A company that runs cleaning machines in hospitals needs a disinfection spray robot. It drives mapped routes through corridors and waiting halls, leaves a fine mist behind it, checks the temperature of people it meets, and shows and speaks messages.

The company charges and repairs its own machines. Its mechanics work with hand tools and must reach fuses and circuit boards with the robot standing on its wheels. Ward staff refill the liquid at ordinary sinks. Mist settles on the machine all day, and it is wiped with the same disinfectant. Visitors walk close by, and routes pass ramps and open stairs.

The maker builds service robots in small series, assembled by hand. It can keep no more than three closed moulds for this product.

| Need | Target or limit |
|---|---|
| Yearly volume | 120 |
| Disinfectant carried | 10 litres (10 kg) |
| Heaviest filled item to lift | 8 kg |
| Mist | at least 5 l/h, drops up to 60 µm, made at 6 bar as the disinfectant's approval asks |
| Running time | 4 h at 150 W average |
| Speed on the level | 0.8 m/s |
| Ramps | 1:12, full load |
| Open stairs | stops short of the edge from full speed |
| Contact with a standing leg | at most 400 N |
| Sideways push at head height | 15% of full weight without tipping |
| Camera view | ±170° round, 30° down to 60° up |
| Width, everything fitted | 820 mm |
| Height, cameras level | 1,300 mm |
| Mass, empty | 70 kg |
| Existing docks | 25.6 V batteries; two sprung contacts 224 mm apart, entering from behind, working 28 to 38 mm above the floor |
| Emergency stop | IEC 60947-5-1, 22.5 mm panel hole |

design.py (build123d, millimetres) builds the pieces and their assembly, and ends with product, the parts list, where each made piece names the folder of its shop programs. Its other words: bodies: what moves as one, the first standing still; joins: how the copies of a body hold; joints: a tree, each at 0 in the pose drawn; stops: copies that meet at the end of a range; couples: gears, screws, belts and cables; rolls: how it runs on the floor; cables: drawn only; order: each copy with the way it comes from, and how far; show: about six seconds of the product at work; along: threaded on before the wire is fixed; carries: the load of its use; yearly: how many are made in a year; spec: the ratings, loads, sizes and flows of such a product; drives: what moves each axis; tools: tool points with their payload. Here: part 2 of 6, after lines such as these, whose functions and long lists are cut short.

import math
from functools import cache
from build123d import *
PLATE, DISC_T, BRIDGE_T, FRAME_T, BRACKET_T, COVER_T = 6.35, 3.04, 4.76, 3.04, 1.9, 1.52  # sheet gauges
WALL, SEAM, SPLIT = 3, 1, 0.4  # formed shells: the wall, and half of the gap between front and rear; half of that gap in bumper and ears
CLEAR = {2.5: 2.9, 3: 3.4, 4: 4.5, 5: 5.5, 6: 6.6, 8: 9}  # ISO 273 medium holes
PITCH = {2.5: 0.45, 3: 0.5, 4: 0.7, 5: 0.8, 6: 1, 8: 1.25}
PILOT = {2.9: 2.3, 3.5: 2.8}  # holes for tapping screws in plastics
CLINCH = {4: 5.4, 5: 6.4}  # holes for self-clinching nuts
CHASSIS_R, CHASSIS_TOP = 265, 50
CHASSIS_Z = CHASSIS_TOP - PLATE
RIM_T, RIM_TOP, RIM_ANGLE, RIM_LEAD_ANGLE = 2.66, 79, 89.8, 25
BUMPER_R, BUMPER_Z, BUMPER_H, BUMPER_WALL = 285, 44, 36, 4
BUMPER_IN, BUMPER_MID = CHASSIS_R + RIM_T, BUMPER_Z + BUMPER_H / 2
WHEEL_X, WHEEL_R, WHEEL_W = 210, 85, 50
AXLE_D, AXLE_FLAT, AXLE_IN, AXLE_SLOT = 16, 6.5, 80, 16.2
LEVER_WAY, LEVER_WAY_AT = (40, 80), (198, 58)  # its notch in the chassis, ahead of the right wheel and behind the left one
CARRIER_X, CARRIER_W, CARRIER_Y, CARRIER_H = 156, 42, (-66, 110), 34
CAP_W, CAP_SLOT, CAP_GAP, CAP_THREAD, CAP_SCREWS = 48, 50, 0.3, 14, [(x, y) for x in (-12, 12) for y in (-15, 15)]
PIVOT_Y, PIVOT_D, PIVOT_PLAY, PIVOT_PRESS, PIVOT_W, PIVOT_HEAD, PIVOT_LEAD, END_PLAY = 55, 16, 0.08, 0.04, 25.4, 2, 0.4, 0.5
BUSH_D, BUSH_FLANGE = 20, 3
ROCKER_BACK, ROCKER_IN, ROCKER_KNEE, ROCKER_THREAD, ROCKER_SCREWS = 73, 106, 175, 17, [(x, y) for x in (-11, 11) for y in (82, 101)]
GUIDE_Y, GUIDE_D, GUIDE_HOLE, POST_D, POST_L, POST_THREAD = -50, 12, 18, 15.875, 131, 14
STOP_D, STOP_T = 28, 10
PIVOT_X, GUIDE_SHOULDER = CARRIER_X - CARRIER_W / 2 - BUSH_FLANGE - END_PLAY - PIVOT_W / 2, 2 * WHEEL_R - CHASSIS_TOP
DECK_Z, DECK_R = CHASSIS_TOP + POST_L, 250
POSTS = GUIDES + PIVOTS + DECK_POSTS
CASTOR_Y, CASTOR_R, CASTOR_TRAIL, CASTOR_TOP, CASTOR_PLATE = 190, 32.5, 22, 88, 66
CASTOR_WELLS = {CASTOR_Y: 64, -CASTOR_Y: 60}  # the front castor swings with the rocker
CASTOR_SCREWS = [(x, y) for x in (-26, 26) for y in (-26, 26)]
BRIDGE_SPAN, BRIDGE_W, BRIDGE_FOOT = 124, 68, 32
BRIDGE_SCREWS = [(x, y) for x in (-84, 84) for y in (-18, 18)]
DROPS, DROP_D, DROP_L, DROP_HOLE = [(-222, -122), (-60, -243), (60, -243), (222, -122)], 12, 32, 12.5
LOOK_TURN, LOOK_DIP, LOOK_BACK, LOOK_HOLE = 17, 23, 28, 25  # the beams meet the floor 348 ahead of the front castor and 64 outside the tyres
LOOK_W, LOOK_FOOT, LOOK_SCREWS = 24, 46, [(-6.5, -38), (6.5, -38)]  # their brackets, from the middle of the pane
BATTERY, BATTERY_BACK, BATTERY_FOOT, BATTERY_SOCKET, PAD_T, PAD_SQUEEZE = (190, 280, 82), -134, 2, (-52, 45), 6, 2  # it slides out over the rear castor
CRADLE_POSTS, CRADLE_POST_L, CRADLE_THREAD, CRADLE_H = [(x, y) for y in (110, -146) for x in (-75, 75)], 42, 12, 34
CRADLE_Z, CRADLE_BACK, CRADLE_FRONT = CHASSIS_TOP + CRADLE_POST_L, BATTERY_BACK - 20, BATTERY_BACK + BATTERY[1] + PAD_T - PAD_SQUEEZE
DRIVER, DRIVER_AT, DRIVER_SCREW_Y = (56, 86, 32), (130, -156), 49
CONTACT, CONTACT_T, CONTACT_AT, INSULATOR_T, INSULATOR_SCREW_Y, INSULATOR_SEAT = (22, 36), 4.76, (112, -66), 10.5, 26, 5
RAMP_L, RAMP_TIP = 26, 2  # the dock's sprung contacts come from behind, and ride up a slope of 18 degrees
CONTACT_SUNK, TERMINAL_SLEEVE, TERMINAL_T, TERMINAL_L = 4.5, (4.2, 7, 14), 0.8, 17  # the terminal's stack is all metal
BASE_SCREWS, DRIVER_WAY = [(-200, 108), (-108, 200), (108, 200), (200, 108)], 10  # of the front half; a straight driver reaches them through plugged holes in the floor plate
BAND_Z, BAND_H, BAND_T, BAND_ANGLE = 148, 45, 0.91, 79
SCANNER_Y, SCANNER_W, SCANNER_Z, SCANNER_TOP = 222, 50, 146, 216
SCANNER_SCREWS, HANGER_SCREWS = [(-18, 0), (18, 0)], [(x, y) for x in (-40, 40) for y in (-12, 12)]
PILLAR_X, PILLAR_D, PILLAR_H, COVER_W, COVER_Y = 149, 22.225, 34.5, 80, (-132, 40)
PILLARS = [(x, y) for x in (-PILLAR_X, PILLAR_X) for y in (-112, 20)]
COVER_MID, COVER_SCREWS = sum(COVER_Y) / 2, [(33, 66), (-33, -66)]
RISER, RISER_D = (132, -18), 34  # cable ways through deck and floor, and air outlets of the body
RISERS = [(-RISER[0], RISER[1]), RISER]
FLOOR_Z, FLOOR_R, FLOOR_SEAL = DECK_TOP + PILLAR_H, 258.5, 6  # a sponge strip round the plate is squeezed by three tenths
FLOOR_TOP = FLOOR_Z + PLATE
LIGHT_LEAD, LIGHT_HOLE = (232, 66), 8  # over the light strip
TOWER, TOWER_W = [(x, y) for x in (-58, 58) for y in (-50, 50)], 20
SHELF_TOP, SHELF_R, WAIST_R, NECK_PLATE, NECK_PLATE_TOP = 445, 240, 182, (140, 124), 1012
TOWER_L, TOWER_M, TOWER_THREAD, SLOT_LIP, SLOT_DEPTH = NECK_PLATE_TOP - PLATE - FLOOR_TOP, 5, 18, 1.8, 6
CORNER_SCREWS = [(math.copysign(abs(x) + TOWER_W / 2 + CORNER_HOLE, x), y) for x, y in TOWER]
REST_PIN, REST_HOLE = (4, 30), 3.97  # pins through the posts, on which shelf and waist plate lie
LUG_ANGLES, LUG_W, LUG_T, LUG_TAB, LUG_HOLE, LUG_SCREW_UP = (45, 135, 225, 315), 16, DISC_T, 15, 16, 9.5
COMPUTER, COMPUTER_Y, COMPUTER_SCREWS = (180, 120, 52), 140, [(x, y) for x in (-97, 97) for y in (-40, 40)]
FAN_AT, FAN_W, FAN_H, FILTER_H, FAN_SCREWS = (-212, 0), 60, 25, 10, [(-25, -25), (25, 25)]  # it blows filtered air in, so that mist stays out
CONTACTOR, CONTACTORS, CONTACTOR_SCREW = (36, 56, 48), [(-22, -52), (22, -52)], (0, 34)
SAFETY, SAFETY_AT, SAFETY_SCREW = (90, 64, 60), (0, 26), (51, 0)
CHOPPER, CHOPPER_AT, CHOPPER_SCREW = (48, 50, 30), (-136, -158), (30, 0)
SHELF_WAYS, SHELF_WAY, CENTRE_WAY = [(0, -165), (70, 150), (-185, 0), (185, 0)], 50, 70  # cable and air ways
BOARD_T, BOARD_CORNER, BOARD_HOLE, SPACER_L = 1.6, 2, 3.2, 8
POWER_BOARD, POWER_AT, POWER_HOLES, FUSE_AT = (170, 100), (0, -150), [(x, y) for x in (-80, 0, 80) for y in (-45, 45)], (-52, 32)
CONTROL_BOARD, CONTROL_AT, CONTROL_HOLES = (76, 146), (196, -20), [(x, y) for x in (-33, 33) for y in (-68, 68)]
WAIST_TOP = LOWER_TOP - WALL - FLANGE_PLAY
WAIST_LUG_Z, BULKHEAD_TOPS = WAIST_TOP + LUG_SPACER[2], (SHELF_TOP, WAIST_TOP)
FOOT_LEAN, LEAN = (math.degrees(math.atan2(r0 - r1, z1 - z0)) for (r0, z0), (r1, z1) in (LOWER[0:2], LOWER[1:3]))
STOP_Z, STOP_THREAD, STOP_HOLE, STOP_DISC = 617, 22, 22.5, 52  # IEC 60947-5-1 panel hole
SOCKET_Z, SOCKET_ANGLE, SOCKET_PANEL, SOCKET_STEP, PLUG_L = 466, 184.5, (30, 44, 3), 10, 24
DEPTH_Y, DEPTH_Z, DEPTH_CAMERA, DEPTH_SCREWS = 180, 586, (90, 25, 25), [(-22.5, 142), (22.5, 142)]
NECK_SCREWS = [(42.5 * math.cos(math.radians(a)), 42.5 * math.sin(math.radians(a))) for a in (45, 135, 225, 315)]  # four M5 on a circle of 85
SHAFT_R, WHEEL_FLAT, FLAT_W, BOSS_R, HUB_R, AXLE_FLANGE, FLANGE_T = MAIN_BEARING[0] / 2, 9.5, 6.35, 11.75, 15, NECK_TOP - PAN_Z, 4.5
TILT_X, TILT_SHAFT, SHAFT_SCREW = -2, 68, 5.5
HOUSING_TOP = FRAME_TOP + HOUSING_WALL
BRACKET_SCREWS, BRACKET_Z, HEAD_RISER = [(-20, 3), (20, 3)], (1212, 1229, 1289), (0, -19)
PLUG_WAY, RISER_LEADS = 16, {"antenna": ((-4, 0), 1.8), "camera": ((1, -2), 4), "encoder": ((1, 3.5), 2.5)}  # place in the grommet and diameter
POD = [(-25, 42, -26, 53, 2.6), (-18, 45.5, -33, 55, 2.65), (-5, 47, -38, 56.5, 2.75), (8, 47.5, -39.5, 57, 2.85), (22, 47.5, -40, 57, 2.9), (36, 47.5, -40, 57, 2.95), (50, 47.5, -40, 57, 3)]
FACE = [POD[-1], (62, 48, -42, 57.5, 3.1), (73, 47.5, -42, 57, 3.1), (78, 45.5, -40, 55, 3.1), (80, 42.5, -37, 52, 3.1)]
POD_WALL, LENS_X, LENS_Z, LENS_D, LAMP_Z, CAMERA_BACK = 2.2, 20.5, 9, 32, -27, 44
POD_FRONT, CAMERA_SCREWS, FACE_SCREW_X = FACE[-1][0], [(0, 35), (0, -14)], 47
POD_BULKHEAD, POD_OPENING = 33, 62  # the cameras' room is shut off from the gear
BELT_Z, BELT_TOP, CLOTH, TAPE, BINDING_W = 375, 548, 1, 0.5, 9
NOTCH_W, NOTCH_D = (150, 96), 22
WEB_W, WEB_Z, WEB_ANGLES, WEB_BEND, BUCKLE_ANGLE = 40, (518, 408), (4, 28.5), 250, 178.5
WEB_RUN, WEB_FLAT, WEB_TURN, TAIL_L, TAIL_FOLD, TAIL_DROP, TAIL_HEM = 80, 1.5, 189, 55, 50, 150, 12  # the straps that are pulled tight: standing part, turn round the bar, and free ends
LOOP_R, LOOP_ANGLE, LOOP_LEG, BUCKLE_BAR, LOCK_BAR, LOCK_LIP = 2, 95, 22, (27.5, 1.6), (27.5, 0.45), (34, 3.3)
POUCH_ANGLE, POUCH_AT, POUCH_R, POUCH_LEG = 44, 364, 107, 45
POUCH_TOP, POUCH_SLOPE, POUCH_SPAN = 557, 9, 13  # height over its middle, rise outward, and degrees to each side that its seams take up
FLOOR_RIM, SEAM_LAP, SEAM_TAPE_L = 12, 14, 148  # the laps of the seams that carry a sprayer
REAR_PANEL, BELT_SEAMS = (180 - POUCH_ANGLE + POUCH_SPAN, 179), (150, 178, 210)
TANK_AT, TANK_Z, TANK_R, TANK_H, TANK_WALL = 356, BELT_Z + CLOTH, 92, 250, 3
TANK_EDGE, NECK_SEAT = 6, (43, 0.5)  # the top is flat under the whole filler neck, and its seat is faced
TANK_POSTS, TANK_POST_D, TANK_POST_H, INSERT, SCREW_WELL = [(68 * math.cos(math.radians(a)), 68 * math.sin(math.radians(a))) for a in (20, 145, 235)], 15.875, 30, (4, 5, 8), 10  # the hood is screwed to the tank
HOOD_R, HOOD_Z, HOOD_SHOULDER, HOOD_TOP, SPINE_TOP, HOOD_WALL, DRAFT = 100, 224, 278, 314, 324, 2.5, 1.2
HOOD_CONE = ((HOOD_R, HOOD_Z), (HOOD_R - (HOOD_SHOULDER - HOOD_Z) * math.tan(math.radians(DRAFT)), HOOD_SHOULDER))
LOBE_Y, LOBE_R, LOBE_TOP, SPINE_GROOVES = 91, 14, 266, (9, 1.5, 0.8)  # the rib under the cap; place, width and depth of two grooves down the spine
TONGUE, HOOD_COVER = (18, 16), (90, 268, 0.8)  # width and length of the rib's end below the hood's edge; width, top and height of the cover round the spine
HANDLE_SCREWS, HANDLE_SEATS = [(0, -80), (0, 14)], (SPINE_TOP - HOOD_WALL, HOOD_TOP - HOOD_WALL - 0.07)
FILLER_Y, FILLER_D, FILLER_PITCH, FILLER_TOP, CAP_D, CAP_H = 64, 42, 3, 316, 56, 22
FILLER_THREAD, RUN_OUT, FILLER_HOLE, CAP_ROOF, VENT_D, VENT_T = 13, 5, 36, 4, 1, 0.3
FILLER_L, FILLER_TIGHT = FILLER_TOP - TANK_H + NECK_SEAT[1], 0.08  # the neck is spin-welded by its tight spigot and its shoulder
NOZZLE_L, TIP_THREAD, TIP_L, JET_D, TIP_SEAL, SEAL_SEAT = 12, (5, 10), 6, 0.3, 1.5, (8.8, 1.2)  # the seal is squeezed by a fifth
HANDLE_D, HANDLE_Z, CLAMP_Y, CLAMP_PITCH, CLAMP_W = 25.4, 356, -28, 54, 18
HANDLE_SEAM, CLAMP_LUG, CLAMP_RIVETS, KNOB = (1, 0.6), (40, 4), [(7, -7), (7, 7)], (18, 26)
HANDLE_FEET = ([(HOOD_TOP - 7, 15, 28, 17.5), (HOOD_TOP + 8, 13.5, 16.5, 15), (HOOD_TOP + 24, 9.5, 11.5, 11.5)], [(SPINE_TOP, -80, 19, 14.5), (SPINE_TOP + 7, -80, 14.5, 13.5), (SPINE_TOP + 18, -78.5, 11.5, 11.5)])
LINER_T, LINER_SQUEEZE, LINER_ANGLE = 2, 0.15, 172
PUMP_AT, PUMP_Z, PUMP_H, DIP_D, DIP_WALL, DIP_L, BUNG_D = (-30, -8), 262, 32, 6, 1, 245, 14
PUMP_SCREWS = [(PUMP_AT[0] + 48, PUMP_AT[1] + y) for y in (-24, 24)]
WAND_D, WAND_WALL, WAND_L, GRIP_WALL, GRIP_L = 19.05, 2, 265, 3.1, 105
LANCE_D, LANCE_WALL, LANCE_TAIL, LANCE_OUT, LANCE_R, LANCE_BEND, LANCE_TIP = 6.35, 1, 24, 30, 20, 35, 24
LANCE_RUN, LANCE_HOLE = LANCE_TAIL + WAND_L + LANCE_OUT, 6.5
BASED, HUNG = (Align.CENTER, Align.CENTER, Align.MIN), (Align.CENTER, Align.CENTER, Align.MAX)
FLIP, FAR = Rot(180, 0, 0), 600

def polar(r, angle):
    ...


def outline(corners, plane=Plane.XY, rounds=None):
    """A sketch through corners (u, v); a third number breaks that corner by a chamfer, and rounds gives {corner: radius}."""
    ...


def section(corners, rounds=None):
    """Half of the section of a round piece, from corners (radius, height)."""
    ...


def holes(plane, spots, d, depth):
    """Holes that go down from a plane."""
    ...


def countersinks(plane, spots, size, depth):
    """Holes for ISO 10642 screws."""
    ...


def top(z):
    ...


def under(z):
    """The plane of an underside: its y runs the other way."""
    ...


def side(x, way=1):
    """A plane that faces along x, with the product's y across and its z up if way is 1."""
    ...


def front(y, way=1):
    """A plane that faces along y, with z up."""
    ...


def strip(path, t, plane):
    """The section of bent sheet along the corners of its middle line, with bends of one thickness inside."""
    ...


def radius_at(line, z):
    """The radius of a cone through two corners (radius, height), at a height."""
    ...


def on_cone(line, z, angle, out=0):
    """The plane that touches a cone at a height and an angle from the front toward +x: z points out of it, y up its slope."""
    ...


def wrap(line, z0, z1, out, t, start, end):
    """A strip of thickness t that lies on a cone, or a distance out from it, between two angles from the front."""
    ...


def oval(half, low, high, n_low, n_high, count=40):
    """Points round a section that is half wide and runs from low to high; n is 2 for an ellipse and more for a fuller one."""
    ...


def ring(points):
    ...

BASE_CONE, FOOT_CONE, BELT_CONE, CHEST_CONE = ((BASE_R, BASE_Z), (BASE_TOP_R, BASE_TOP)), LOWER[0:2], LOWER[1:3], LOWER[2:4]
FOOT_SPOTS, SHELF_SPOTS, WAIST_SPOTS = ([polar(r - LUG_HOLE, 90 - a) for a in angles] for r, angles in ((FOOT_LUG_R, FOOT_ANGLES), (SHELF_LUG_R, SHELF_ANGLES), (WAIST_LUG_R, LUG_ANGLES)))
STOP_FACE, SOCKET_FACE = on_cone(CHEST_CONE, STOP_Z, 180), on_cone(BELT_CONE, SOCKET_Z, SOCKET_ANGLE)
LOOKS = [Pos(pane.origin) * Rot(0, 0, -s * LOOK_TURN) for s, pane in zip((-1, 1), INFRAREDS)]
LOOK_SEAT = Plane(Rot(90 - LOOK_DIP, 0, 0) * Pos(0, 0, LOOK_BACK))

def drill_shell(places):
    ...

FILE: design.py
def make_head_bracket():
    """Covers the cable way behind the camera; its upright holds the wireless antenna."""
    low, slab, high = BRACKET_Z
    with BuildPart() as bracket:
        with BuildSketch(top(HOUSING_TOP)):
            with Locations((0, 3)):
                RectangleRounded(52, 16, 6)
        extrude(amount=low - HOUSING_TOP)
        with BuildSketch(top(low)):
            with Locations((0, -11)):
                RectangleRounded(92, 46, 8)
        extrude(amount=slab - low)
        with BuildSketch(top(slab)):
            with Locations((0, HEAD_RISER[1] - 1)):
                RectangleRounded(35, 18, 4)
        extrude(amount=high - slab)
        fillet(bracket.faces().sort_by(Axis.Z)[-1].edges(), 3)
        with BuildSketch(top(low)):
            with Locations((0, -19)):
                RectangleRounded(86, 24, 5)
        extrude(amount=slab - low - 3, mode=Mode.SUBTRACT)
        with BuildSketch(top(low)):
            with Locations((0, HEAD_RISER[1] - 1)):
                RectangleRounded(30, 13, 1.5)
        extrude(amount=high - low - 3, mode=Mode.SUBTRACT)
        holes(top(slab), BRACKET_SCREWS, 6.5, slab - low)
        holes(top(slab), BRACKET_SCREWS, CLEAR[3], slab - HOUSING_TOP)
    return bracket.part


def pod_body(rows, inset=0):
    rings = []
    for y, half, low, high, n in rows:
        points = [Vector(x, y, (low + high) / 2 + z) for x, z in oval(half - inset, (low - high) / 2 + inset, (high - low) / 2 - inset, n, n)]
        rings.append(ring(points))
    return Solid.make_loft(rings)


def make_camera_pod():
    with BuildPart() as pod:
        add(pod_body(POD))
        add(pod_body(POD, POD_WALL).split(front(POD[0][0] + POD_WALL)), mode=Mode.SUBTRACT)
        with BuildPart(mode=Mode.PRIVATE) as bosses:
            for s in (-1, 1):
                with BuildSketch(side(s * TILT_SHAFT / 2, s)):
                    Circle(11)
                extrude(amount=20)
            add(pod_body(POD, 1), mode=Mode.INTERSECT)
        add(bosses.part)
        for s in (-1, 1):
            holes(side(s * FAR / 10, s), [(-SHAFT_SCREW, 0), (SHAFT_SCREW, 0)], 6.2, FAR / 10 - TILT_SHAFT / 2 - 5)
            holes(side(s * FAR / 10, s), [(-SHAFT_SCREW, 0), (SHAFT_SCREW, 0)], 3.2, FAR / 10)
            holes(side(s * FAR / 10, s), [(POD[-1][0] - 6, 0)], 3.2, 20)
            holes(side(s * (FACE_SCREW_X + 2), s), [(POD[-1][0] - 6, 0)], 6.2, 2)
        with BuildPart(mode=Mode.PRIVATE) as bulkhead:
            with Locations(front(POD_BULKHEAD)):
                Box(FAR / 4, FAR / 4, POD_WALL, align=BASED)
            add(pod_body(POD, 1), mode=Mode.INTERSECT)
        add(bulkhead.part)
        holes(front(POD_BULKHEAD, -1), [(-LENS_X, LENS_Z)], PLUG_WAY, POD_WALL)
        with BuildSketch(front(POD[0][0] - 1)):  # the way of the gear case and the cables
            with Locations((0, 0)):
                RectangleRounded(42, 94, 3)
            with Locations((0, -12)):
                RectangleRounded(POD_OPENING, 76, 3)
        extrude(amount=POD_BULKHEAD - POD[0][0] + 1, mode=Mode.SUBTRACT)
        with Locations((0, 0, -12)):  # the shaft comes in from below
            Box(TILT_SHAFT + 1, 2 * SHAFT_R + 1, FAR / 10, align=HUNG, mode=Mode.SUBTRACT)
    return pod.part


def make_pod_face():
    back = FACE[0][0]
    with BuildPart() as face:
        add(pod_body(FACE))
        add(pod_body(FACE, POD_WALL).split(front(POD_FRONT - 6, -1)), mode=Mode.SUBTRACT)
        for s in (-1, 1):  # tongues for the two screws
            with Locations((s * (POD[-1][1] - POD_WALL - 3.5), back - 3, 0)):
                Box(6, 16, 10)
            with Locations((s * (POD[-1][1] - 4.3), back + 3.5, 0)):
                Box(6, 7, 10)
            holes(Plane((s * POD[-1][1], back - 6, 0), z_dir=(s, 0, 0)), [(0, 0)], PILOT[2.9], 12)
        with BuildSketch(front(POD_FRONT - 6, -1)):
            with Locations(*CAMERA_SCREWS):
                Circle(4)
        extrude(amount=POD_FRONT - 6 - CAMERA_BACK)
        holes(front(CAMERA_BACK, -1), CAMERA_SCREWS, PILOT[2.9], 11)
        with BuildSketch(front(POD_FRONT)):
            with Locations((-LENS_X, LENS_Z), (LENS_X, LENS_Z)):
                Circle(LENS_D / 2 + 3.5)
            with Locations((0, LENS_Z)):
                Rectangle(2 * LENS_X, 27)
            with Locations((0, LAMP_Z)):
                SlotOverall(29, 14)
        extrude(amount=-1.5, mode=Mode.SUBTRACT)
        holes(front(POD_FRONT), [(-LENS_X, LENS_Z), (LENS_X, LENS_Z)], LENS_D + 0.4, 6)
        holes(front(POD_FRONT), [(-6, LAMP_Z), (6, LAMP_Z)], 5.2, 6)
    return face.part


def make_pod_hood():
    with BuildPart() as hood:
        add(pod_body(POD, -1.6))
        add(pod_body(POD), mode=Mode.SUBTRACT)
        extrude(outline([(POD[0][0] + 4, 22), (POD[-1][0] - 1, 10), (POD[-1][0] - 1, 70), (POD[0][0] + 4, 70)], side(0)), 60, both=True, mode=Mode.INTERSECT)
    return hood.part


# ---------------------------------------------------------------- Belt


def belt_notch(grow=0):
    (w0, w1), z = NOTCH_W, BELT_TOP - grow
    corners = [(-w0 / 2 - grow / 3, z), (-w1 / 2 - grow / 3, z - NOTCH_D), (w1 / 2 + grow / 3, z - NOTCH_D), (w0 / 2 + grow / 3, z), (w0 / 2 + grow / 3, z + 30), (-w0 / 2 - grow / 3, z + 30)]
    return outline(corners, front(FAR / 2), {1: 20 + grow, 2: 20 + grow})


def make_belt():
    with BuildPart() as belt:
        add(wrap(BELT_CONE, BELT_Z, BELT_TOP, 0, CLOTH, -179, 179))
        extrude(belt_notch(), -FAR / 2, mode=Mode.SUBTRACT)
        with BuildSketch(SOCKET_FACE):
            with Locations((2, 0)):
                RectangleRounded(SOCKET_PANEL[0] + 12, SOCKET_PANEL[1] + 4, 4)
        extrude(amount=8, both=True, mode=Mode.SUBTRACT)
    return belt.part


def make_top_binding():
    reach = 180 - POUCH_ANGLE - POUCH_SPAN - 3
    with BuildPart() as below:
        add(wrap(BELT_CONE, BELT_Z, BELT_TOP - BINDING_W, -2, 6, -179, 179))
        extrude(belt_notch(BINDING_W), -FAR / 2, mode=Mode.SUBTRACT)
    with BuildPart() as binding:
        add(wrap(BELT_CONE, BELT_TOP - NOTCH_D - 2 * BINDING_W, BELT_TOP, CLOTH, TAPE, -reach, reach))
        extrude(belt_notch(), -FAR / 2, mode=Mode.SUBTRACT)
        add(below.part, mode=Mode.SUBTRACT)
    return binding.part


def make_bottom_binding():
    reach = 180 - POUCH_ANGLE - POUCH_SPAN
    with BuildPart() as binding:
        add(wrap(BELT_CONE, BELT_Z, BELT_Z + BINDING_W, CLOTH, TAPE, -reach, reach))
    return binding.part


def rear_binding(z):
    half = (REAR_PANEL[1] - REAR_PANEL[0]) / 2
    with BuildPart() as binding:
        add(wrap(BELT_CONE, z, z + BINDING_W, CLOTH, TAPE, -half, half))
    return binding.part


def make_rear_top_binding():
    return rear_binding(BELT_TOP - BINDING_W)


def make_rear_bottom_binding():
    return rear_binding(BELT_Z)


def make_upright_binding():
    with BuildPart() as binding:
        Box(BINDING_W - 1, BELT_TOP - BELT_Z - 2 * BINDING_W, TAPE, align=BASED)
    return binding.part


def webbing(z):
    half = (WEB_ANGLES[1] - WEB_ANGLES[0]) / 2
    with BuildPart() as web:
        add(wrap(BELT_CONE, z - WEB_W / 2, z + WEB_W / 2, CLOTH, CLOTH, -half, half))
    return web.part


def make_upper_strap():
    return webbing(WEB_Z[0])


def make_lower_strap():
    return webbing(WEB_Z[1])


def folded(r, half, leg, wide):
    """Cloth that is folded about z through half an angle to each side of +y, and runs on straight."""
    with BuildPart() as fold:
        add(wrap(((r, 0), (r, 1)), -wide / 2, wide / 2, 0, CLOTH, -half, half))
        for end in fold.faces().filter_by(GeomType.PLANE).filter_by(Axis.Z, reverse=True):
            extrude(end, leg)
    return fold.part


def make_buckle_loop():
    """Webbing that is folded round the buckle's fixed bar; its two ends are sewn down on the strap."""
    return folded(LOOP_R, LOOP_ANGLE, LOOP_LEG, WEB_W)


FREE_END = Plane(Rot(0, WEB_TURN, 0) * Plane((0, 0, -LOOP_R - CLOTH / 2), (-1, 0, 0), (0, 0, -1)).location)
FOLD_R = 1.5 * CLOTH
FOLD_SHIFT = math.pi * FOLD_R / math.sqrt(2)


def belt_bend(z):
    """The radius of a strap's outside, where it lies on the belt."""
    return radius_at(BELT_CONE, z) / math.cos(math.radians(LEAN)) + 2 * CLOTH


def pull_strap(z, hangs):
    """Its far end is sewn on the belt. It turns round the bar of the buckle's ladder lock, which lies along y, and comes back as the free end; that of the lower one folds over and hangs."""
    w, bend = WEB_W / 2, belt_bend(z)
    web = outline([(-w, -LOOP_R - CLOTH), (w, -LOOP_R - CLOTH), (w, -LOOP_R), (-w, -LOOP_R)], side(0)).face()
    with BuildPart() as strap:
        extrude(web, WEB_FLAT, (1, 0, 0))
        revolve(Pos(WEB_FLAT, 0, 0) * web, Axis((WEB_FLAT, 0, -LOOP_R - bend), (0, 1, 0)), math.degrees(WEB_RUN / bend))
        revolve(web, Axis.Y, WEB_TURN)
        ends = [(TAIL_FOLD + w, -w), (TAIL_FOLD - w, w)] if hangs else [(TAIL_L, -w), (TAIL_L, w)]
        extrude(outline([(0, w), (0, -w), *ends], FREE_END), CLOTH / 2, both=True)
        if hangs:
            crease, slant = Plane(FREE_END.location * Plane((TAIL_FOLD, 0, FOLD_R), (0, 0, -1), (1, -1, 0)).location), w * math.sqrt(2)
            across = section([(FOLD_R + s * CLOTH / 2, h) for s, h in ((-1, -slant), (1, -slant), (1, slant), (-1, slant))]).face()
            add(crease.location * Solid.sweep(across, Wire([Edge.make_helix(2 * math.pi * FOLD_R, math.pi * FOLD_R, FOLD_R)]), is_frenet=True))
            x = TAIL_FOLD + FOLD_SHIFT
            extrude(outline([(x - w, w - FOLD_SHIFT), (x - w, -TAIL_DROP), (x + w, -TAIL_DROP), (x + w, -w - FOLD_SHIFT)], FREE_END.offset(2 * FOLD_R)), CLOTH / 2, both=True)
    return strap.part


def make_upper_pull_strap():
    return pull_strap(WEB_Z[0], False)


def make_lower_pull_strap():
    return pull_strap(WEB_Z[1], True)


def make_strap_hem():
    """Doubles the hanging end, so that it doesn't fray."""
    with BuildPart() as hem:
        Box(WEB_W, TAIL_HEM, CLOTH, align=BASED)
    return hem.part


def pouch_plan(out, z):
    """A pouch seen from above, from its own middle: the belt lies toward -y."""
    r = POUCH_R + out
    with BuildSketch(top(z)) as plan:
        Circle(r)
        Polygon(polar(r, 180 + POUCH_LEG), (0, -r / math.sin(math.radians(POUCH_LEG))), polar(r, -POUCH_LEG), (0, 0), align=None)
    return plan.sketch


def pouch_leg(s, out):
    """The upright plane of the straight end of a pouch's wall, and two corners (length, height) where it meets the belt."""
    root, along = Vector(polar(POUCH_R + out, -90 + s * (90 - POUCH_LEG))), Vector(polar(1, -90 - s * POUCH_LEG))
    gap, ends = root + Vector(0, POUCH_AT), []
    for z in (BELT_Z, BELT_TOP):
        r = radius_at(BELT_CONE, z) + CLOTH + 0.15
        ends.append((-gap.dot(along) - math.sqrt(gap.dot(along) ** 2 - gap.length**2 + r**2), z))
    return Plane(root, along, along.cross(Vector(0, 0, 1))), ends


def pouch_wall(hand, out, t, depth=None):
    """The wall of the left (-1) or right pouch, or a strip along its rim, which rises away from the robot's middle; with no hand, a strip along its bottom."""
    rim = Plane((0, 0, POUCH_TOP), z_dir=(*polar(math.tan(math.radians(POUCH_SLOPE)), -90 + hand * (90 - POUCH_ANGLE)), 1)) if hand else top(BELT_Z + BINDING_W)
    with BuildPart() as wall:
        extrude(pouch_plan(out + t, BELT_Z), FAR / 2)
        extrude(pouch_plan(out, BELT_Z), FAR / 2, mode=Mode.SUBTRACT)
        split(bisect_by=rim, keep=Keep.BOTTOM)
        if depth:
            split(bisect_by=rim.offset(-depth), keep=Keep.TOP)
        for s in (-1, 1):
            leg, ends = pouch_leg(s, out + t / 2)
            low, high = BELT_Z - 1, POUCH_TOP + 20
            extrude(outline([(radius_at(ends, low), low), (FAR / 4, low), (FAR / 4, high), (radius_at(ends, high), high)], leg), 5, both=True, mode=Mode.SUBTRACT)
    return wall.part


def seam_corner(s):
    """Where a seam tape lies in the corner between a pouch's wall and the belt, and half of the angle that it is folded by."""
    leg, ends = pouch_leg(s, 0)
    z = BELT_Z + FLOOR_RIM + 2 + SEAM_TAPE_L / 2
    middle = leg.from_local_coords((radius_at(ends, z), z))
    wall, belt = leg.z_dir * s, on_cone(BELT_CONE, z, math.degrees(math.atan2(middle.X, middle.Y + POUCH_AT))).z_dir
    inward, line = (wall + belt).normalized(), wall.cross(belt).normalized()
    return Plane(middle + inward * (LOOP_R + CLOTH) / inward.dot(wall), line.cross(inward), line).location, wall.get_angle(belt) / 2


def make_seam_tape():
    return folded(LOOP_R, seam_corner(1)[1], SEAM_LAP, SEAM_TAPE_L)


def make_pouch_hem():
    return pouch_wall(0, CLOTH, TAPE)


def make_left_pouch():
    return pouch_wall(-1, 0, CLOTH)


def make_right_pouch():
    return pouch_wall(1, 0, CLOTH)


def make_left_pouch_binding():
    return pouch_wall(-1, CLOTH, TAPE, BINDING_W)


def make_right_pouch_binding():
    return pouch_wall(1, CLOTH, TAPE, BINDING_W)


def floor_pad(inset, high):
    """The room over a pouch's floor, set in from wall and belt."""
    belt = [(radius_at(BELT_CONE, BELT_Z + z) + CLOTH + inset, z) for z in (0, 2 * high)]
    with BuildPart() as pad:
        extrude(pouch_plan(-inset, inset), high - inset)
        with Locations((0, -POUCH_AT, 0)):
            add(turned([(0, 0), *belt, (0, 2 * high)]), mode=Mode.SUBTRACT)
        fillet(pad.faces().sort_by(Axis.Z)[0].edges(), 3 - inset)
    return pad.part


def make_pouch_floor():
    """Its rim is turned up all round, and is sewn to wall and belt; spills drain through the seam."""
    with BuildPart() as floor:
        add(floor_pad(0, FLOOR_RIM))
        add(floor_pad(CLOTH, 2 * FLOOR_RIM), mode=Mode.SUBTRACT)
    return floor.part


# ---------------------------------------------------------------- Sprayers

SWITCH_ANGLE = -37
SWITCH_FACE = Plane((*polar(radius_at(HOOD_CONE, 249), SWITCH_ANGLE), 260), (0, 0, 1), (*polar(1, SWITCH_ANGLE), 0))
HOSE_FACE = Plane((-HOOD_R + 1, PUMP_AT[1], PUMP_Z + 8), z_dir=(-1, 0, 0))
CORD_AT = (0, -HOOD_R - 5, 274)
CORD_INSIDE = [CORD_AT, (0, -92, CORD_AT[2]), (0, -76, CORD_AT[2]), (8, -50, CORD_AT[2]), tuple(SWITCH_FACE.from_local_coords((-2, 0, -46))), tuple(SWITCH_FACE.from_local_coords((-2, 0, -17.1)))]


def tank_body(inset=0):
    r, h = TANK_R - inset, TANK_H - inset
    with BuildPart() as body:
        revolve(section([(0, inset), (r, inset), (r, h), (0, h)], {1: 16 - inset, 2: TANK_EDGE - inset}))
    return body.part


def make_tank():
    with BuildPart() as tank:
        add(tank_body())
        add(tank_body(TANK_WALL), mode=Mode.SUBTRACT)
        holes(top(TANK_H), [(0, FILLER_Y)], FILLER_HOLE, 2 * TANK_WALL)
        holes(top(TANK_H), [(0, FILLER_Y)], *NECK_SEAT)
        holes(top(TANK_H), [PUMP_AT], BUNG_D, 2 * TANK_WALL)
    return tank.part


def make_tank_post():
    """Spin-welded on the tank; it takes a threaded insert."""
    with BuildPart() as post:
        revolve(section([(0, 0), (TANK_POST_D / 2, 0), (TANK_POST_D / 2, TANK_POST_H, 0.5), (0, TANK_POST_H)]))
        holes(top(TANK_POST_H), [(0, 0)], INSERT[1], INSERT[2] + 4)
    return post.part


def make_filler_neck():
    r, h, relief, spigot = FILLER_D / 2, FILLER_L, FILLER_THREAD + RUN_OUT, (FILLER_HOLE + FILLER_TIGHT) / 2
    with BuildPart() as neck:
        revolve(section([(r - 5, -4), (spigot, -4, 0.5), (spigot, 0), (r, 0), (r, h - relief), (r - 2, h - relief), (r - 2, h - FILLER_THREAD), (r, h - FILLER_THREAD), (r, h, 1.8), (r - 5, h, 0.5)]))
    return neck.part


def make_filler_cap():
    r, h = CAP_D / 2, CAP_H
    with BuildPart() as cap:
        revolve(section([(FILLER_D / 2, 0, 0.5), (r, 0, 0.5), (r, h), (VENT_D / 2, h), (VENT_D / 2, h - CAP_ROOF), (FILLER_D / 2 + 0.5, h - CAP_ROOF), (FILLER_D / 2 + 0.5, FILLER_THREAD), (FILLER_D / 2, FILLER_THREAD)], {2: 5}))
    return cap.part


def make_cap_gasket():
    """It stays in the cap, behind the thread."""
    with BuildPart() as gasket:
        Cylinder(FILLER_D / 2 - 0.2, 2, align=BASED)
        holes(top(2), [(0, 0)], FILLER_D - 12, 2)
    return gasket.part


@cache
def hood_body(inset):
    z, lean = HOOD_Z - inset, math.tan(math.radians(DRAFT))
    with BuildPart() as spine:
        back = [(-HOOD_R - 6 + inset + (h - HOOD_Z) * lean, h) for h in (z, HOOD_SHOULDER + 12)]
        extrude(outline([back[0], (-58 - inset, z), (-65 - inset, SPINE_TOP - inset), (-95 + inset * 0.8, SPINE_TOP - inset), back[1]], side(0), {4: 30 - inset}), 30, both=True)
        flanks = [(s * (22 - inset - (h - HOOD_Z) * lean), h) for s, h in ((-1, z), (1, z), (1, HANDLE_Z), (-1, HANDLE_Z))]
        extrude(outline(flanks, front(0)), -2 * HOOD_R, mode=Mode.INTERSECT)
    with BuildPart() as body:
        revolve(section([(0, z), (radius_at(HOOD_CONE, z) - inset, z), (HOOD_CONE[1][0] - inset, HOOD_SHOULDER - inset / 2), (52, HOOD_TOP - inset * 1.1), (0, HOOD_TOP - inset)], {2: 22 - inset, 3: 60 - inset}))
        add(spine.part)
        with Locations((0, LOBE_Y, 0)):
            add(turned([(0, z), (LOBE_R - inset + inset * lean, z), (LOBE_R - inset - (LOBE_TOP - HOOD_Z) * lean, LOBE_TOP - inset), (0, LOBE_TOP - inset)], {2: 11 - inset}))
        with Locations(*((x, y, TANK_H + TANK_POST_H + HOOD_WALL - inset) for x, y in TANK_POSTS)):
            Cone(SCREW_WELL / 2 + inset, SCREW_WELL / 2 + inset + 40 * lean, 40, align=BASED, mode=Mode.SUBTRACT)
        with Locations((0, FILLER_Y, FILLER_TOP - CAP_H + CAP_ROOF - inset)):
            Cone(CAP_D / 2 + 3 + inset, CAP_D / 2 + 3 + inset + 40 * lean, 40, align=BASED, mode=Mode.SUBTRACT)
    return body.part


def hood_holes():
    """Drilled after moulding, for the hose and the cord: (plane, diameter)."""
    return [(HOSE_FACE, 9), (Plane(CORD_AT, z_dir=(0, -1, 0)), 8)]


def switch_opening():
    with BuildSketch(SWITCH_FACE.offset(2)) as opening:
        RectangleRounded(19.5, 13.2, 0.8)
    return opening.sketch


def hood_moulding():
    with BuildPart() as posts:  # the pump's bosses
        with BuildSketch(top(PUMP_Z + PUMP_H)), Locations(*PUMP_SCREWS):
            Circle(3.5)
        extrude(amount=HOOD_TOP - TANK_H, taper=-0.6)
        add(hood_body(1), mode=Mode.INTERSECT)
    with BuildPart() as grooves:
        x, wide, deep = SPINE_GROOVES
        with BuildSketch(top(HOOD_Z)), Locations((-x, -HOOD_R), (x, -HOOD_R)):
            Rectangle(wide, 16)
        extrude(amount=HOOD_TOP - HOOD_Z, taper=-0.6)
        add(hood_body(deep), mode=Mode.SUBTRACT)
    lean = math.tan(math.radians(DRAFT))
    with BuildPart() as cover:  # moulded on as a raised panel
        wide, high, proud = HOOD_COVER
        add(Pos(0, -proud, 0) * hood_body(0))
        extrude(outline([(s * (wide / 2 - (z - HOOD_Z) * lean), z) for s, z in ((-1, HOOD_Z), (1, HOOD_Z), (1, high), (-1, high))], front(-HOOD_R / 2, -1)), HOOD_R, mode=Mode.INTERSECT)
    with BuildPart() as tongue:
        (wide, long), inner, outer = TONGUE, LOBE_R - HOOD_WALL + 0.1, LOBE_R - 0.1
        with Locations((0, LOBE_Y, HOOD_Z)):
            add(turned([(inner + long * lean, -long), (outer - long * lean, -long), (outer, 0), (inner, 0)]))
        tip = [(s * (wide / 2 - down / long), HOOD_Z - down) for s, down in ((-1, 0), (-1, long - 0.1), (1, long - 0.1), (1, 0))]
        extrude(outline(tip, front(LOBE_Y), {1: 7, 2: 7}), LOBE_R + 1, (0, 1, 0), mode=Mode.INTERSECT)
    with BuildPart() as hood:
        add(hood_body(0))
        add(cover.part)
        add(grooves.part, mode=Mode.SUBTRACT)
        add(hood_body(HOOD_WALL), mode=Mode.SUBTRACT)
        add(tongue.part)
        add(posts.part)
        holes(under(PUMP_Z + PUMP_H), [(x, -y) for x, y in PUMP_SCREWS], PILOT[3.5], 15)
        holes(top(HOOD_TOP), [(0, FILLER_Y)], FILLER_D + 2, 30)
        holes(top(TANK_H + TANK_POST_H + HOOD_WALL), TANK_POSTS, CLEAR[4] + 1, HOOD_WALL)
        holes(top(SPINE_TOP), HANDLE_SCREWS, 3.9, SPINE_TOP - HOOD_TOP + 2 * HOOD_WALL)
    return hood.part


def make_sprayer_hood():
    with BuildPart() as hood:
        add(hood_moulding())
        extrude(switch_opening(), -8, mode=Mode.SUBTRACT)
        drill_shell(hood_holes())
    return hood.part


def make_sprayer_handle():
    with BuildPart() as handle:
        with BuildLine(side(0)) as bow:
            FilletPolyline((-81, SPINE_TOP - 4), (-77, HANDLE_Z), (4, HANDLE_Z), (19, HOOD_TOP - 7), radius=17)
        with BuildSketch(Plane(bow.line @ 0, (1, 0, 0), bow.line % 0)):
            Circle(HANDLE_D / 2)
            with GridLocations(0, HANDLE_D, 1, 2):
                Rectangle(HANDLE_SEAM[0], 2 * HANDLE_SEAM[1], mode=Mode.SUBTRACT)
        sweep(path=bow.line)
        for foot in HANDLE_FEET:
            for z, y, wide, long in foot:
                with BuildSketch(top(z)), Locations((0, y)):
                    Ellipse(wide, long)
            loft()
        add(hood_body(0), mode=Mode.SUBTRACT)
        with Locations(*(Plane((0, CLAMP_Y + s * (CLAMP_W / 2 + 0.4), HANDLE_Z), z_dir=(0, s, 0)) for s in (-1, 1))):  # beads that keep the clamp
            Cylinder(HANDLE_D / 2 + 3, 2, align=BASED)
        for (x, y), z in zip(HANDLE_SCREWS, HANDLE_SEATS):
            holes(under(z), [(x, -y)], PILOT[3.5], 16)
    return handle.part


def make_clamp_jaw():
    """One of two jaws that grip the handle and the wand between them; the screw passes along x."""
    r = HANDLE_D / 2 + LINER_T - 2 * LINER_SQUEEZE
    rings = [(0, -CLAMP_PITCH / 2), (0, CLAMP_PITCH / 2)]
    with BuildPart() as jaw:
        with BuildSketch(front(0)) as eight:
            with Locations(*rings):
                Circle(r + 6)
            Rectangle(24, CLAMP_PITCH)
            fillet([v for v in eight.vertices() if abs(abs(v.X) - 12) < 0.01], 5)
            with Locations((0, CLAMP_PITCH / 2 + r + 5)):
                RectangleRounded(*CLAMP_LUG, 1.5)
            with Locations(*rings):
                Circle(r, mode=Mode.SUBTRACT)
        extrude(amount=CLAMP_W / 2, both=True)
        with Locations(*(Plane((x, 0, z), z_dir=(0, 1, 0)) for x, z in CLAMP_RIVETS)):  # rivet heads, printed on
            Cylinder(2, CLAMP_W + 1.6)
        split(bisect_by=side(1.5), keep=Keep.TOP)
        with BuildSketch(side(8)):
            Circle(6)
        extrude(amount=8)
        holes(side(16), [(0, 0)], CLEAR[5], 16)
    return jaw.part


def make_clamp_liner():
    with BuildPart() as liner:
        add(wrap(((HANDLE_D / 2, 0), (HANDLE_D / 2, 1)), -CLAMP_W / 2, CLAMP_W / 2, -LINER_SQUEEZE, LINER_T, -LINER_ANGLE, LINER_ANGLE))
    return liner.part

def make_wand_tube():
    with BuildPart() as tube:
        Cylinder(WAND_D / 2, WAND_L, align=BASED)
        holes(top(WAND_L), [(0, 0)], WAND_D - 2 * WAND_WALL, WAND_L)
    return tube.part


def make_wand_grip():
    with BuildPart() as grip:
        Cylinder(HANDLE_D / 2, GRIP_L, align=BASED)
        holes(top(GRIP_L), [(0, 0)], HANDLE_D - 2 * GRIP_WALL, GRIP_L)
    return grip.part


def make_wand_end():
    """Closes the tube, and centres the lance in it."""
    with BuildPart() as end:
        revolve(section([(WAND_D / 2 + 0.075, -18, 0.4), (12, -18, 0.5), (12, 4, 2), (8, 4), (8, 10, 1.5), (LANCE_HOLE / 2, 10), (LANCE_HOLE / 2, 0), (WAND_D / 2 + 0.075, 0)]))
    return end.part


NOZZLE_AT = Pos(LANCE_R, 0, LANCE_RUN - LANCE_TAIL) * Rot(0, LANCE_BEND, 0) * Pos(-LANCE_R, 0, LANCE_TIP)


def make_lance():
    with BuildPart() as lance:
        with BuildLine(Plane.XZ) as run:
            straight = Line((0, -LANCE_TAIL), (0, LANCE_RUN - LANCE_TAIL))
            bend = JernArc(straight @ 1, (0, 1), LANCE_R, -LANCE_BEND)
            Line(bend @ 1, bend @ 1 + (bend % 1) * LANCE_TIP)
        with BuildSketch(top(-LANCE_TAIL)):
            Circle(LANCE_D / 2)
            Circle(LANCE_D / 2 - LANCE_WALL, mode=Mode.SUBTRACT)
        sweep(path=run.line)
    return lance.part


def make_nozzle():
    """Takes the misting tip, and seats its O-ring."""
    with BuildPart() as nozzle:
        revolve(section([(LANCE_HOLE / 2, -12), (6, -12, 1), (6, -4), (7.5, -4, 0.5), (7.5, NOZZLE_L, 1), (TIP_THREAD[0] / 2, NOZZLE_L), (TIP_THREAD[0] / 2, 0), (LANCE_HOLE / 2, 0)]))
        holes(top(NOZZLE_L), [(0, 0)], *SEAL_SEAT)
    return nozzle.part


def make_dip_tube():
    with BuildPart() as tube:
        Cylinder(DIP_D / 2, DIP_L, align=HUNG)
        holes(top(0), [(0, 0)], DIP_D - 2 * DIP_WALL, DIP_L)
    return tube.part


# ---------------------------------------------------------------- Base


def contact_spots():
    return [(s * CONTACT_AT[0], CONTACT_AT[1]) for s in (-1, 1)]


def driver_screws():
    return [(s * DRIVER_AT[0], DRIVER_AT[1] + y) for s in (-1, 1) for y in (-DRIVER_SCREW_Y, DRIVER_SCREW_Y)]


def insulator_screws():
    return [(x, y + dy) for x, y in contact_spots() for dy in (-INSULATOR_SCREW_Y, INSULATOR_SCREW_Y)]


def bridge_screws():
    return moved(BRIDGE_SCREWS, (0, -CASTOR_Y))


def rocker_screws():
    return [spot for s in (-1, 1) for spot in moved(ROCKER_SCREWS, (s * CARRIER_X, 0))]


def base_screws():
    return [(x, s * y) for s in (1, -1) for x, y in BASE_SCREWS]


def look_screws():
    return [tuple((place * Pos(*spot)).position)[:2] for place in LOOKS for spot in LOOK_SCREWS]


def make_chassis():
    with BuildPart() as chassis:
        with BuildSketch():
            Circle(CHASSIS_R)
            with Locations((-WHEEL_X, 0), (WHEEL_X, 0)):
                RectangleRounded(WHEEL_W + 10, 2 * WHEEL_R + 4, 10, mode=Mode.SUBTRACT)
            with Locations((-CARRIER_X, 0), (CARRIER_X, 0)):  # cap and axle drop out through these
                RectangleRounded(CARRIER_W + 20, CAP_SLOT + 2, 5, mode=Mode.SUBTRACT)
            with PolarLocations(0, 2), Locations(LEVER_WAY_AT):
                RectangleRounded(*LEVER_WAY, 5, mode=Mode.SUBTRACT)
            for y, r in CASTOR_WELLS.items():
                with Locations((0, y)):
                    Circle(r, mode=Mode.SUBTRACT)
        extrude(amount=PLATE)
        countersinks(under(0), [(x, -y) for x, y in POSTS], 6, PLATE)
        holes(top(PLATE), DROPS, DROP_HOLE, PLATE)
        countersinks(under(0), [(x, -y) for x, y in CRADLE_POSTS], 5, PLATE)
        holes(top(PLATE), bridge_screws(), 6, PLATE)
        holes(top(PLATE), driver_screws() + insulator_screws(), 4, PLATE)
        holes(top(PLATE), contact_spots(), 18, PLATE)
    return chassis.part


def make_bumper_rim():
    with BuildPart() as rim:
        add(wrap(((CHASSIS_R, 0), (CHASSIS_R, 1)), CHASSIS_Z, RIM_TOP, 0, RIM_T, -RIM_ANGLE, RIM_ANGLE))
        for angle in (RIM_LEAD_ANGLE, 180 - RIM_LEAD_ANGLE):
            holes(Plane((*polar(BUMPER_R, angle), BUMPER_MID), z_dir=(*polar(1, angle), 0)), [(0, 0)], 7, 30)
    return rim.part


def make_castor_bridge():
    t, x, z = BRIDGE_T, (BRIDGE_SPAN + BRIDGE_T) / 2, CASTOR_TOP - CHASSIS_TOP + BRIDGE_T / 2
    with BuildPart() as bridge:
        extrude(strip([(-x - BRIDGE_FOOT, t / 2), (-x, t / 2), (-x, z), (x, z), (x, t / 2), (x + BRIDGE_FOOT, t / 2)], t, Plane.XZ), BRIDGE_W / 2, both=True)
        holes(top(t), BRIDGE_SCREWS, CLEAR[6], t)
        holes(top(z + t / 2), CASTOR_SCREWS, 5, t)
    return bridge.part


def carrier_outline():
    with BuildSketch() as plan, Locations((0, -sum(CARRIER_Y) / 2)):
        RectangleRounded(CARRIER_W, CARRIER_Y[1] - CARRIER_Y[0], 6)
    return plan.sketch


def make_wheel_carrier():
    """An arm of the rocker. It stands on the axle of a hub motor, which lies along x; it is fitted with its slot downward, and its step ahead."""
    with BuildPart() as carrier:
        extrude(carrier_outline(), CARRIER_H / 2, both=True)
        with Locations((0, 0, AXLE_FLAT - CAP_GAP)):
            Box(CARRIER_W, CAP_SLOT, CARRIER_H, align=BASED, mode=Mode.SUBTRACT)
        Box(CARRIER_W, AXLE_SLOT, CARRIER_H, align=BASED, mode=Mode.SUBTRACT)
        holes(side(CARRIER_W / 2), [(0, 0)], AXLE_D, CARRIER_W)
        holes(side(CARRIER_W / 2), [(-PIVOT_Y, 0)], BUSH_D, CARRIER_W)
        holes(top(CARRIER_H / 2), [(0, -GUIDE_Y)], GUIDE_HOLE, CARRIER_H)
        holes(top(AXLE_FLAT - CAP_GAP), CAP_SCREWS, 6, CAP_THREAD)
        with Locations((0, 1 - ROCKER_BACK, WHEEL_R - CASTOR_TOP)):
            Box(CARRIER_W, CARRIER_Y[1], CARRIER_H, align=(Align.CENTER, Align.MAX, Align.MAX), mode=Mode.SUBTRACT)
        holes(under(WHEEL_R - CASTOR_TOP), ROCKER_SCREWS, 6, ROCKER_THREAD)
    return carrier.part


def make_rocker_plate():
    """Joins the two carriers round the battery's nose, and holds the front castor."""
    out, back, nose = CARRIER_X + CARRIER_W / 2, CASTOR_Y - CASTOR_PLATE / 2, CASTOR_Y + CASTOR_PLATE / 2 + 3
    half = [(ROCKER_IN, back), (ROCKER_IN, ROCKER_BACK + 28), (out - CARRIER_W, ROCKER_BACK), (out, ROCKER_BACK), (out, ROCKER_KNEE), (CASTOR_PLATE, nose)]
    rounds = {k: radius for j, radius in enumerate((15, 10, 6, 4, 20, 20)) for k in (j, -1 - j)}
    with BuildPart() as plate:
        extrude(outline(half + [(-x, y) for x, y in half[::-1]], rounds=rounds), PLATE, (0, 0, 1))
        holes(top(PLATE), rocker_screws(), CLEAR[6], PLATE)
        holes(top(PLATE), moved(CASTOR_SCREWS, (0, CASTOR_Y)), 5, PLATE)
    return plate.part


def make_pivot_post():
    with BuildPart() as post:
        Box(PIVOT_W, PIVOT_W, POST_L, align=BASED)
        holes(top(POST_L), [(0, 0)], 6, POST_THREAD)
        holes(under(0), [(0, 0)], 6, POST_THREAD)
        holes(side(PIVOT_W / 2), [(0, WHEEL_R - CHASSIS_TOP)], PIVOT_D, PIVOT_W)
        chamfer(post.edges().filter_by(GeomType.CIRCLE).sort_by(Axis.X)[0], PIVOT_LEAD)
    return post.part


def make_pivot_pin():
    """Pressed into its post up to the head."""
    seat, journal, end = (PIVOT_D + PIVOT_PRESS) / 2, (PIVOT_D - PIVOT_PLAY) / 2, PIVOT_W + END_PLAY + BUSH_FLANGE + CARRIER_W
    with BuildPart() as pin:
        revolve(section([(0, -PIVOT_HEAD), (9, -PIVOT_HEAD, 0.5), (9, 0), (seat, 0), (seat, PIVOT_W - 2), (journal, PIVOT_W - 1), (journal, end, 1), (0, end)]))
    return pin.part


def make_axle_cap():
    with BuildPart() as cap:
        with BuildSketch():
            RectangleRounded(CARRIER_W, CAP_W, 3)
        extrude(amount=PLATE)
        holes(top(PLATE), CAP_SCREWS, CLEAR[6], PLATE)
    return cap.part


def make_guide_bush():
    r, press, flange = PIVOT_D / 2, BUSH_D / 2 + 0.02, BUSH_D / 2 + 2
    with BuildPart() as bush:
        revolve(section([(r, -CARRIER_W, 0.4), (press, -CARRIER_W, 0.5), (press, 0), (flange, 0), (flange, BUSH_FLANGE, 0.5), (r, BUSH_FLANGE, 0.4)]))
    return bush.part


def make_guide_post():
    """It passes freely through the carrier's tail, and holds a buffer above and below it."""
    r, step = GUIDE_D / 2, GUIDE_SHOULDER - CHASSIS_TOP
    with BuildPart() as post:
        revolve(section([(0, 0), (r, 0, 0.5), (r, step), (POST_D / 2, step), (POST_D / 2, POST_L, 0.5), (0, POST_L)]))
        holes(top(POST_L), [(0, 0)], 6, POST_THREAD)
        holes(under(0), [(0, 0)], 6, POST_THREAD)
    return post.part


def make_rubber_buffer():
    with BuildPart() as buffer:
        Cylinder(STOP_D / 2, STOP_T, align=BASED)
        holes(top(STOP_T), [(0, 0)], GUIDE_D - 0.6, STOP_T)
    return buffer.part


def plain_post(length, m, depth):
    with BuildPart() as post:
        revolve(section([(0, 0), (POST_D / 2, 0, 0.5), (POST_D / 2, length, 0.5), (0, length)]))
        holes(top(length), [(0, 0)], m, depth)
        holes(under(0), [(0, 0)], m, depth)
    return post.part


def make_deck_post():
    return plain_post(POST_L, 6, POST_THREAD)


def make_cradle_post():
    return plain_post(CRADLE_POST_L, 5, CRADLE_THREAD)


def make_battery_cradle():
    """A tray that is open at the back."""
    t, x, nose = DISC_T, BATTERY[0] / 2 + DISC_T + 1 + DISC_T / 2, CRADLE_FRONT - 16
    with BuildPart() as cradle:
        extrude(strip([(-x, CRADLE_H), (-x, t / 2), (x, t / 2), (x, CRADLE_H)], t, Plane.XZ.offset(-nose)), nose - CRADLE_BACK, (0, -1, 0))
        extrude(strip([(nose, t / 2), (CRADLE_FRONT + t / 2, t / 2), (CRADLE_FRONT + t / 2, CRADLE_H)], t, Plane.YZ), BATTERY[0] / 2 - 10, both=True)
        holes(top(t), CRADLE_POSTS[:2], 5, t)
        holes(top(t), CRADLE_POSTS[2:], CLEAR[5], t)
    return cradle.part


def make_battery_pad():
    with BuildPart() as pad:
        with BuildSketch():
            RectangleRounded(BATTERY[0] - 30, CRADLE_H - 10, 3)
        extrude(amount=-PAD_T)
    return pad.part


def make_contact_insulator():
    """The contact lies in it almost flush, behind a ramp."""
    high, end = TERMINAL_SLEEVE[2] - INSULATOR_T + CONTACT_SUNK, INSULATOR_SCREW_Y + 6
    with BuildPart() as block:
        with BuildSketch(), Locations((0, -RAMP_L / 2)):
            RectangleRounded(CONTACT[0] + 6, 2 * end + RAMP_L, 4)
        extrude(amount=-INSULATOR_T)
        extrude(outline([(-end - RAMP_L, -RAMP_TIP), (-end - RAMP_L, -INSULATOR_T), (-end, -INSULATOR_T)], side(0)), CONTACT[0], both=True, mode=Mode.SUBTRACT)
        Cylinder(8.5, high, align=BASED)
        with BuildSketch(under(-INSULATOR_T)):
            RectangleRounded(CONTACT[0] + 0.6, CONTACT[1] + 0.6, 3.3)
        extrude(amount=-CONTACT_SUNK, mode=Mode.SUBTRACT)
        holes(top(high), [(0, 0)], TERMINAL_SLEEVE[1] + 0.4, 20)
        holes(top(0), [(0, -INSULATOR_SCREW_Y), (0, INSULATOR_SCREW_Y)], CLEAR[4], INSULATOR_T)
        holes(under(-INSULATOR_T), [(0, -INSULATOR_SCREW_Y), (0, INSULATOR_SCREW_Y)], 8.2, INSULATOR_T - INSULATOR_SEAT)
    return block.part


def make_charging_contact():
    with BuildPart() as contact:
        with BuildSketch():
            RectangleRounded(*CONTACT, 3)
        extrude(amount=CONTACT_T)
        countersinks(under(0), [(0, 0)], 4, CONTACT_T)
    return contact.part


def make_deck():
    with BuildPart() as deck:
        with BuildSketch():
            Circle(DECK_R)
            with Locations((0, SCANNER_Y + 20)):
                SlotCenterToCenter(40, SCANNER_W + 2, rotation=90, mode=Mode.SUBTRACT)
        extrude(amount=PLATE)
        countersinks(top(PLATE), POSTS, 6, PLATE)
        countersinks(top(PLATE), look_screws(), 4, PLATE)
        holes(top(PLATE), PILLARS, CLEAR[8], PLATE)
        holes(top(PLATE), RISERS, RISER_D, PLATE)
        holes(top(PLATE), base_screws() + [(x, SCANNER_Y + y) for x, y in HANGER_SCREWS], 4, PLATE)
    return deck.part


def make_hanger():
    t = BRACKET_T
    x, z = SCANNER_W / 2 + 2.5 + t / 2, SCANNER_Z - DECK_Z - t / 2
    with BuildPart() as hanger:
        extrude(strip([(-48, -t / 2), (-x, -t / 2), (-x, z), (x, z), (x, -t / 2), (48, -t / 2)], t, Plane.XZ), 20, both=True)
        holes(top(0), HANGER_SCREWS, CLEAR[4], t)
        holes(top(z + t / 2), SCANNER_SCREWS, CLEAR[3], t)
    return hanger.part


def make_drop_bracket():
    """It hangs under the deck, and its leg aims a floor sensor through the middle of a pane, which is the origin."""
    t, under_deck = DISC_T, DECK_Z - BAND_Z
    middle, up, z = Vector(polar(LOOK_BACK + t / 2, 180 - LOOK_DIP)), Vector(polar(1, 90 - LOOK_DIP)), under_deck - t / 2
    with BuildPart() as bracket:
        extrude(strip([(-LOOK_FOOT, z), middle + up * (z - middle.Y) / up.Y, middle - up * LOOK_W / 2], t, Plane.YZ), LOOK_W / 2, both=True)
        holes(top(under_deck), LOOK_SCREWS, 4, t)
        holes(LOOK_SEAT.offset(t), [(0, 0)], DROP_HOLE, t)
    return bracket.part


def make_slot_pillar():
    with BuildPart() as pillar:
        revolve(section([(4, 0), (PILLAR_D / 2, 0, 0.5), (PILLAR_D / 2, PILLAR_H, 0.5), (4, PILLAR_H)]))
    return pillar.part


# ---------------------------------------------------------------- Frame


def moved(spots, by):
    return [(x + by[0], y + by[1]) for x, y in spots]


def board_spots():
    return moved(POWER_HOLES, POWER_AT) + moved(CONTROL_HOLES, CONTROL_AT)


def cover_screws():
    return [spot for s in (-1, 1) for spot in moved(COVER_SCREWS, (s * PILLAR_X, COVER_MID))]


def switchgear_screws():
    units = [(spot, CONTACTOR_SCREW) for spot in CONTACTORS] + [(SAFETY_AT, SAFETY_SCREW), (CHOPPER_AT, CHOPPER_SCREW)]
    return [(x + s * dx, y + s * dy) for (x, y), (dx, dy) in units for s in (-1, 1)]


def make_floor_plate():
    with BuildPart() as floor:
        with BuildSketch():
            Circle(FLOOR_R)
            with Locations(FAN_AT), GridLocations(13, 0, 4, 1):  # air inlet, under the filter
                SlotOverall(38, 7, rotation=90, mode=Mode.SUBTRACT)
        extrude(amount=PLATE)
        countersinks(under(0), TOWER, TOWER_M, PLATE)
        holes(top(PLATE), PILLARS, CLEAR[8], PLATE)
        holes(top(PLATE), RISERS, RISER_D, PLATE)
        holes(top(PLATE), [LIGHT_LEAD], LIGHT_HOLE, PLATE)
        holes(top(PLATE), cover_screws(), CLEAR[4], PLATE)
        holes(top(PLATE), moved(COMPUTER_SCREWS, (0, COMPUTER_Y)) + moved(FAN_SCREWS, FAN_AT) + switchgear_screws() + FOOT_SPOTS, 4, PLATE)
        holes(top(PLATE), base_screws(), DRIVER_WAY, PLATE)
        holes(top(PLATE), board_spots(), 3, PLATE)
    return floor.part


def tower_section():
    """20 series profile, slot 6."""
    half, w = TOWER_W / 2, 5.5
    slot = [(half + 1, -3.1), (half - SLOT_LIP, -3.1), (half - SLOT_LIP, -w), (6.9, -w), (half - SLOT_DEPTH, -2.6)]
    with BuildSketch() as profile:
        RectangleRounded(TOWER_W, TOWER_W, 1.5)
        with PolarLocations(0, 4):
            Polygon(*[(x, -y) for x, y in slot], *slot[::-1], align=None, mode=Mode.SUBTRACT)
        Circle((TOWER_M - PITCH[TOWER_M]) / 2, mode=Mode.SUBTRACT)
    return profile.sketch


def rest_spots():
    return [(0, z - DISC_T - REST_PIN[0] / 2 - FLOOR_TOP) for z in BULKHEAD_TOPS]


def make_frame_post():
    with BuildPart() as post:
        extrude(tower_section(), TOWER_L)
        holes(top(TOWER_L), [(0, 0)], TOWER_M, TOWER_THREAD)
        holes(under(0), [(0, 0)], TOWER_M, TOWER_THREAD)
        holes(front(TOWER_W / 2), rest_spots(), REST_HOLE, TOWER_W)
    return post.part


def bulkhead(r, lugs, spots, d):
    with BuildPart() as plate:
        with BuildSketch():
            Circle(r)
            with Locations(*TOWER):
                RectangleRounded(TOWER_W + 0.8, TOWER_W + 0.8, 1.5, mode=Mode.SUBTRACT)
            Circle(CENTRE_WAY / 2, mode=Mode.SUBTRACT)
        extrude(amount=-DISC_T)
        holes(top(0), spots, d, DISC_T)
        holes(top(0), CORNER_SCREWS, CLINCH[5], DISC_T)
        holes(top(0), lugs, CLINCH[4], DISC_T)
    return plate.part


def make_shelf():
    return bulkhead(SHELF_R, SHELF_SPOTS, SHELF_WAYS, SHELF_WAY)


def make_waist_plate():
    return bulkhead(WAIST_R, WAIST_SPOTS, DEPTH_SCREWS, CLEAR[4])


def make_neck_plate():
    with BuildPart() as plate:
        with BuildSketch():
            RectangleRounded(*NECK_PLATE, 12)
        extrude(amount=-PLATE)
        countersinks(top(0), TOWER, TOWER_M, PLATE)
        holes(top(0), NECK_SCREWS, CLEAR[5], PLATE)
        holes(top(0), [(0, 0)], RISER_D, PLATE)
    return plate.part


def lug_tab(lean):
    """The outside of a lug's tab, at its screw."""
    lean_y, lean_z = polar(1, 90 + lean)
    return on_cone(((WALL + 0.2, 0), (WALL + 0.2 + lean_y, lean_z)), LUG_SCREW_UP, 0, -WALL - 0.2)


def shell_lug(lean):
    """Its tab leans as the shell does, and lies against it at y = 0."""
    t, (lean_y, lean_z) = LUG_T, polar(1, 90 + lean)
    knee = Vector(-t / 2 / lean_z + t / 2 * lean_y / lean_z, t / 2)
    with BuildPart() as lug:
        extrude(strip([(-LUG_HOLE - 8, t / 2), knee, knee + Vector(lean_y, lean_z) * LUG_TAB], t, Plane.YZ), LUG_W / 2, both=True)
        holes(top(t), [(0, -LUG_HOLE)], CLEAR[4], t)
        holes(lug_tab(lean).offset(1), [(0, 0)], 3, t + 2)
    return lug.part


def make_shell_lug():
    return shell_lug(LEAN)


def make_foot_lug():
    return shell_lug(FOOT_LEAN)


def make_depth_bracket():
    t, z = BRACKET_T, DEPTH_Z - WAIST_TOP + DISC_T
    with BuildPart() as bracket:
        extrude(strip([(DEPTH_SCREWS[0][1] - 10, -t / 2), (DEPTH_Y - t / 2, -t / 2), (DEPTH_Y - t / 2, z - 12)], t, Plane.YZ), 32, both=True)
        holes(top(0), DEPTH_SCREWS, CLINCH[4], t)
        holes(front(DEPTH_Y), [(x, z) for x, _ in DEPTH_SCREWS], CLEAR[3], t)
    return bracket.part


def make_stop_disc():
    with BuildPart() as disc:
        Cylinder(STOP_DISC / 2, 1.5, align=BASED)
        holes(top(1.5), [(0, 0)], STOP_HOLE, 1.5)
    return disc.part


def circuit_board(size, spots, pegs=()):
    with BuildPart() as board:
        with BuildSketch():
            RectangleRounded(*size, BOARD_CORNER)
        extrude(amount=BOARD_T)
        holes(top(BOARD_T), spots, BOARD_HOLE, BOARD_T)
        if pegs:
            holes(top(BOARD_T), pegs, 2.4, BOARD_T)
    return board.part


def make_power_board():
    return circuit_board(POWER_BOARD, POWER_HOLES, [FUSE_AT])


def make_controller_board():
    return circuit_board(CONTROL_BOARD, CONTROL_HOLES)
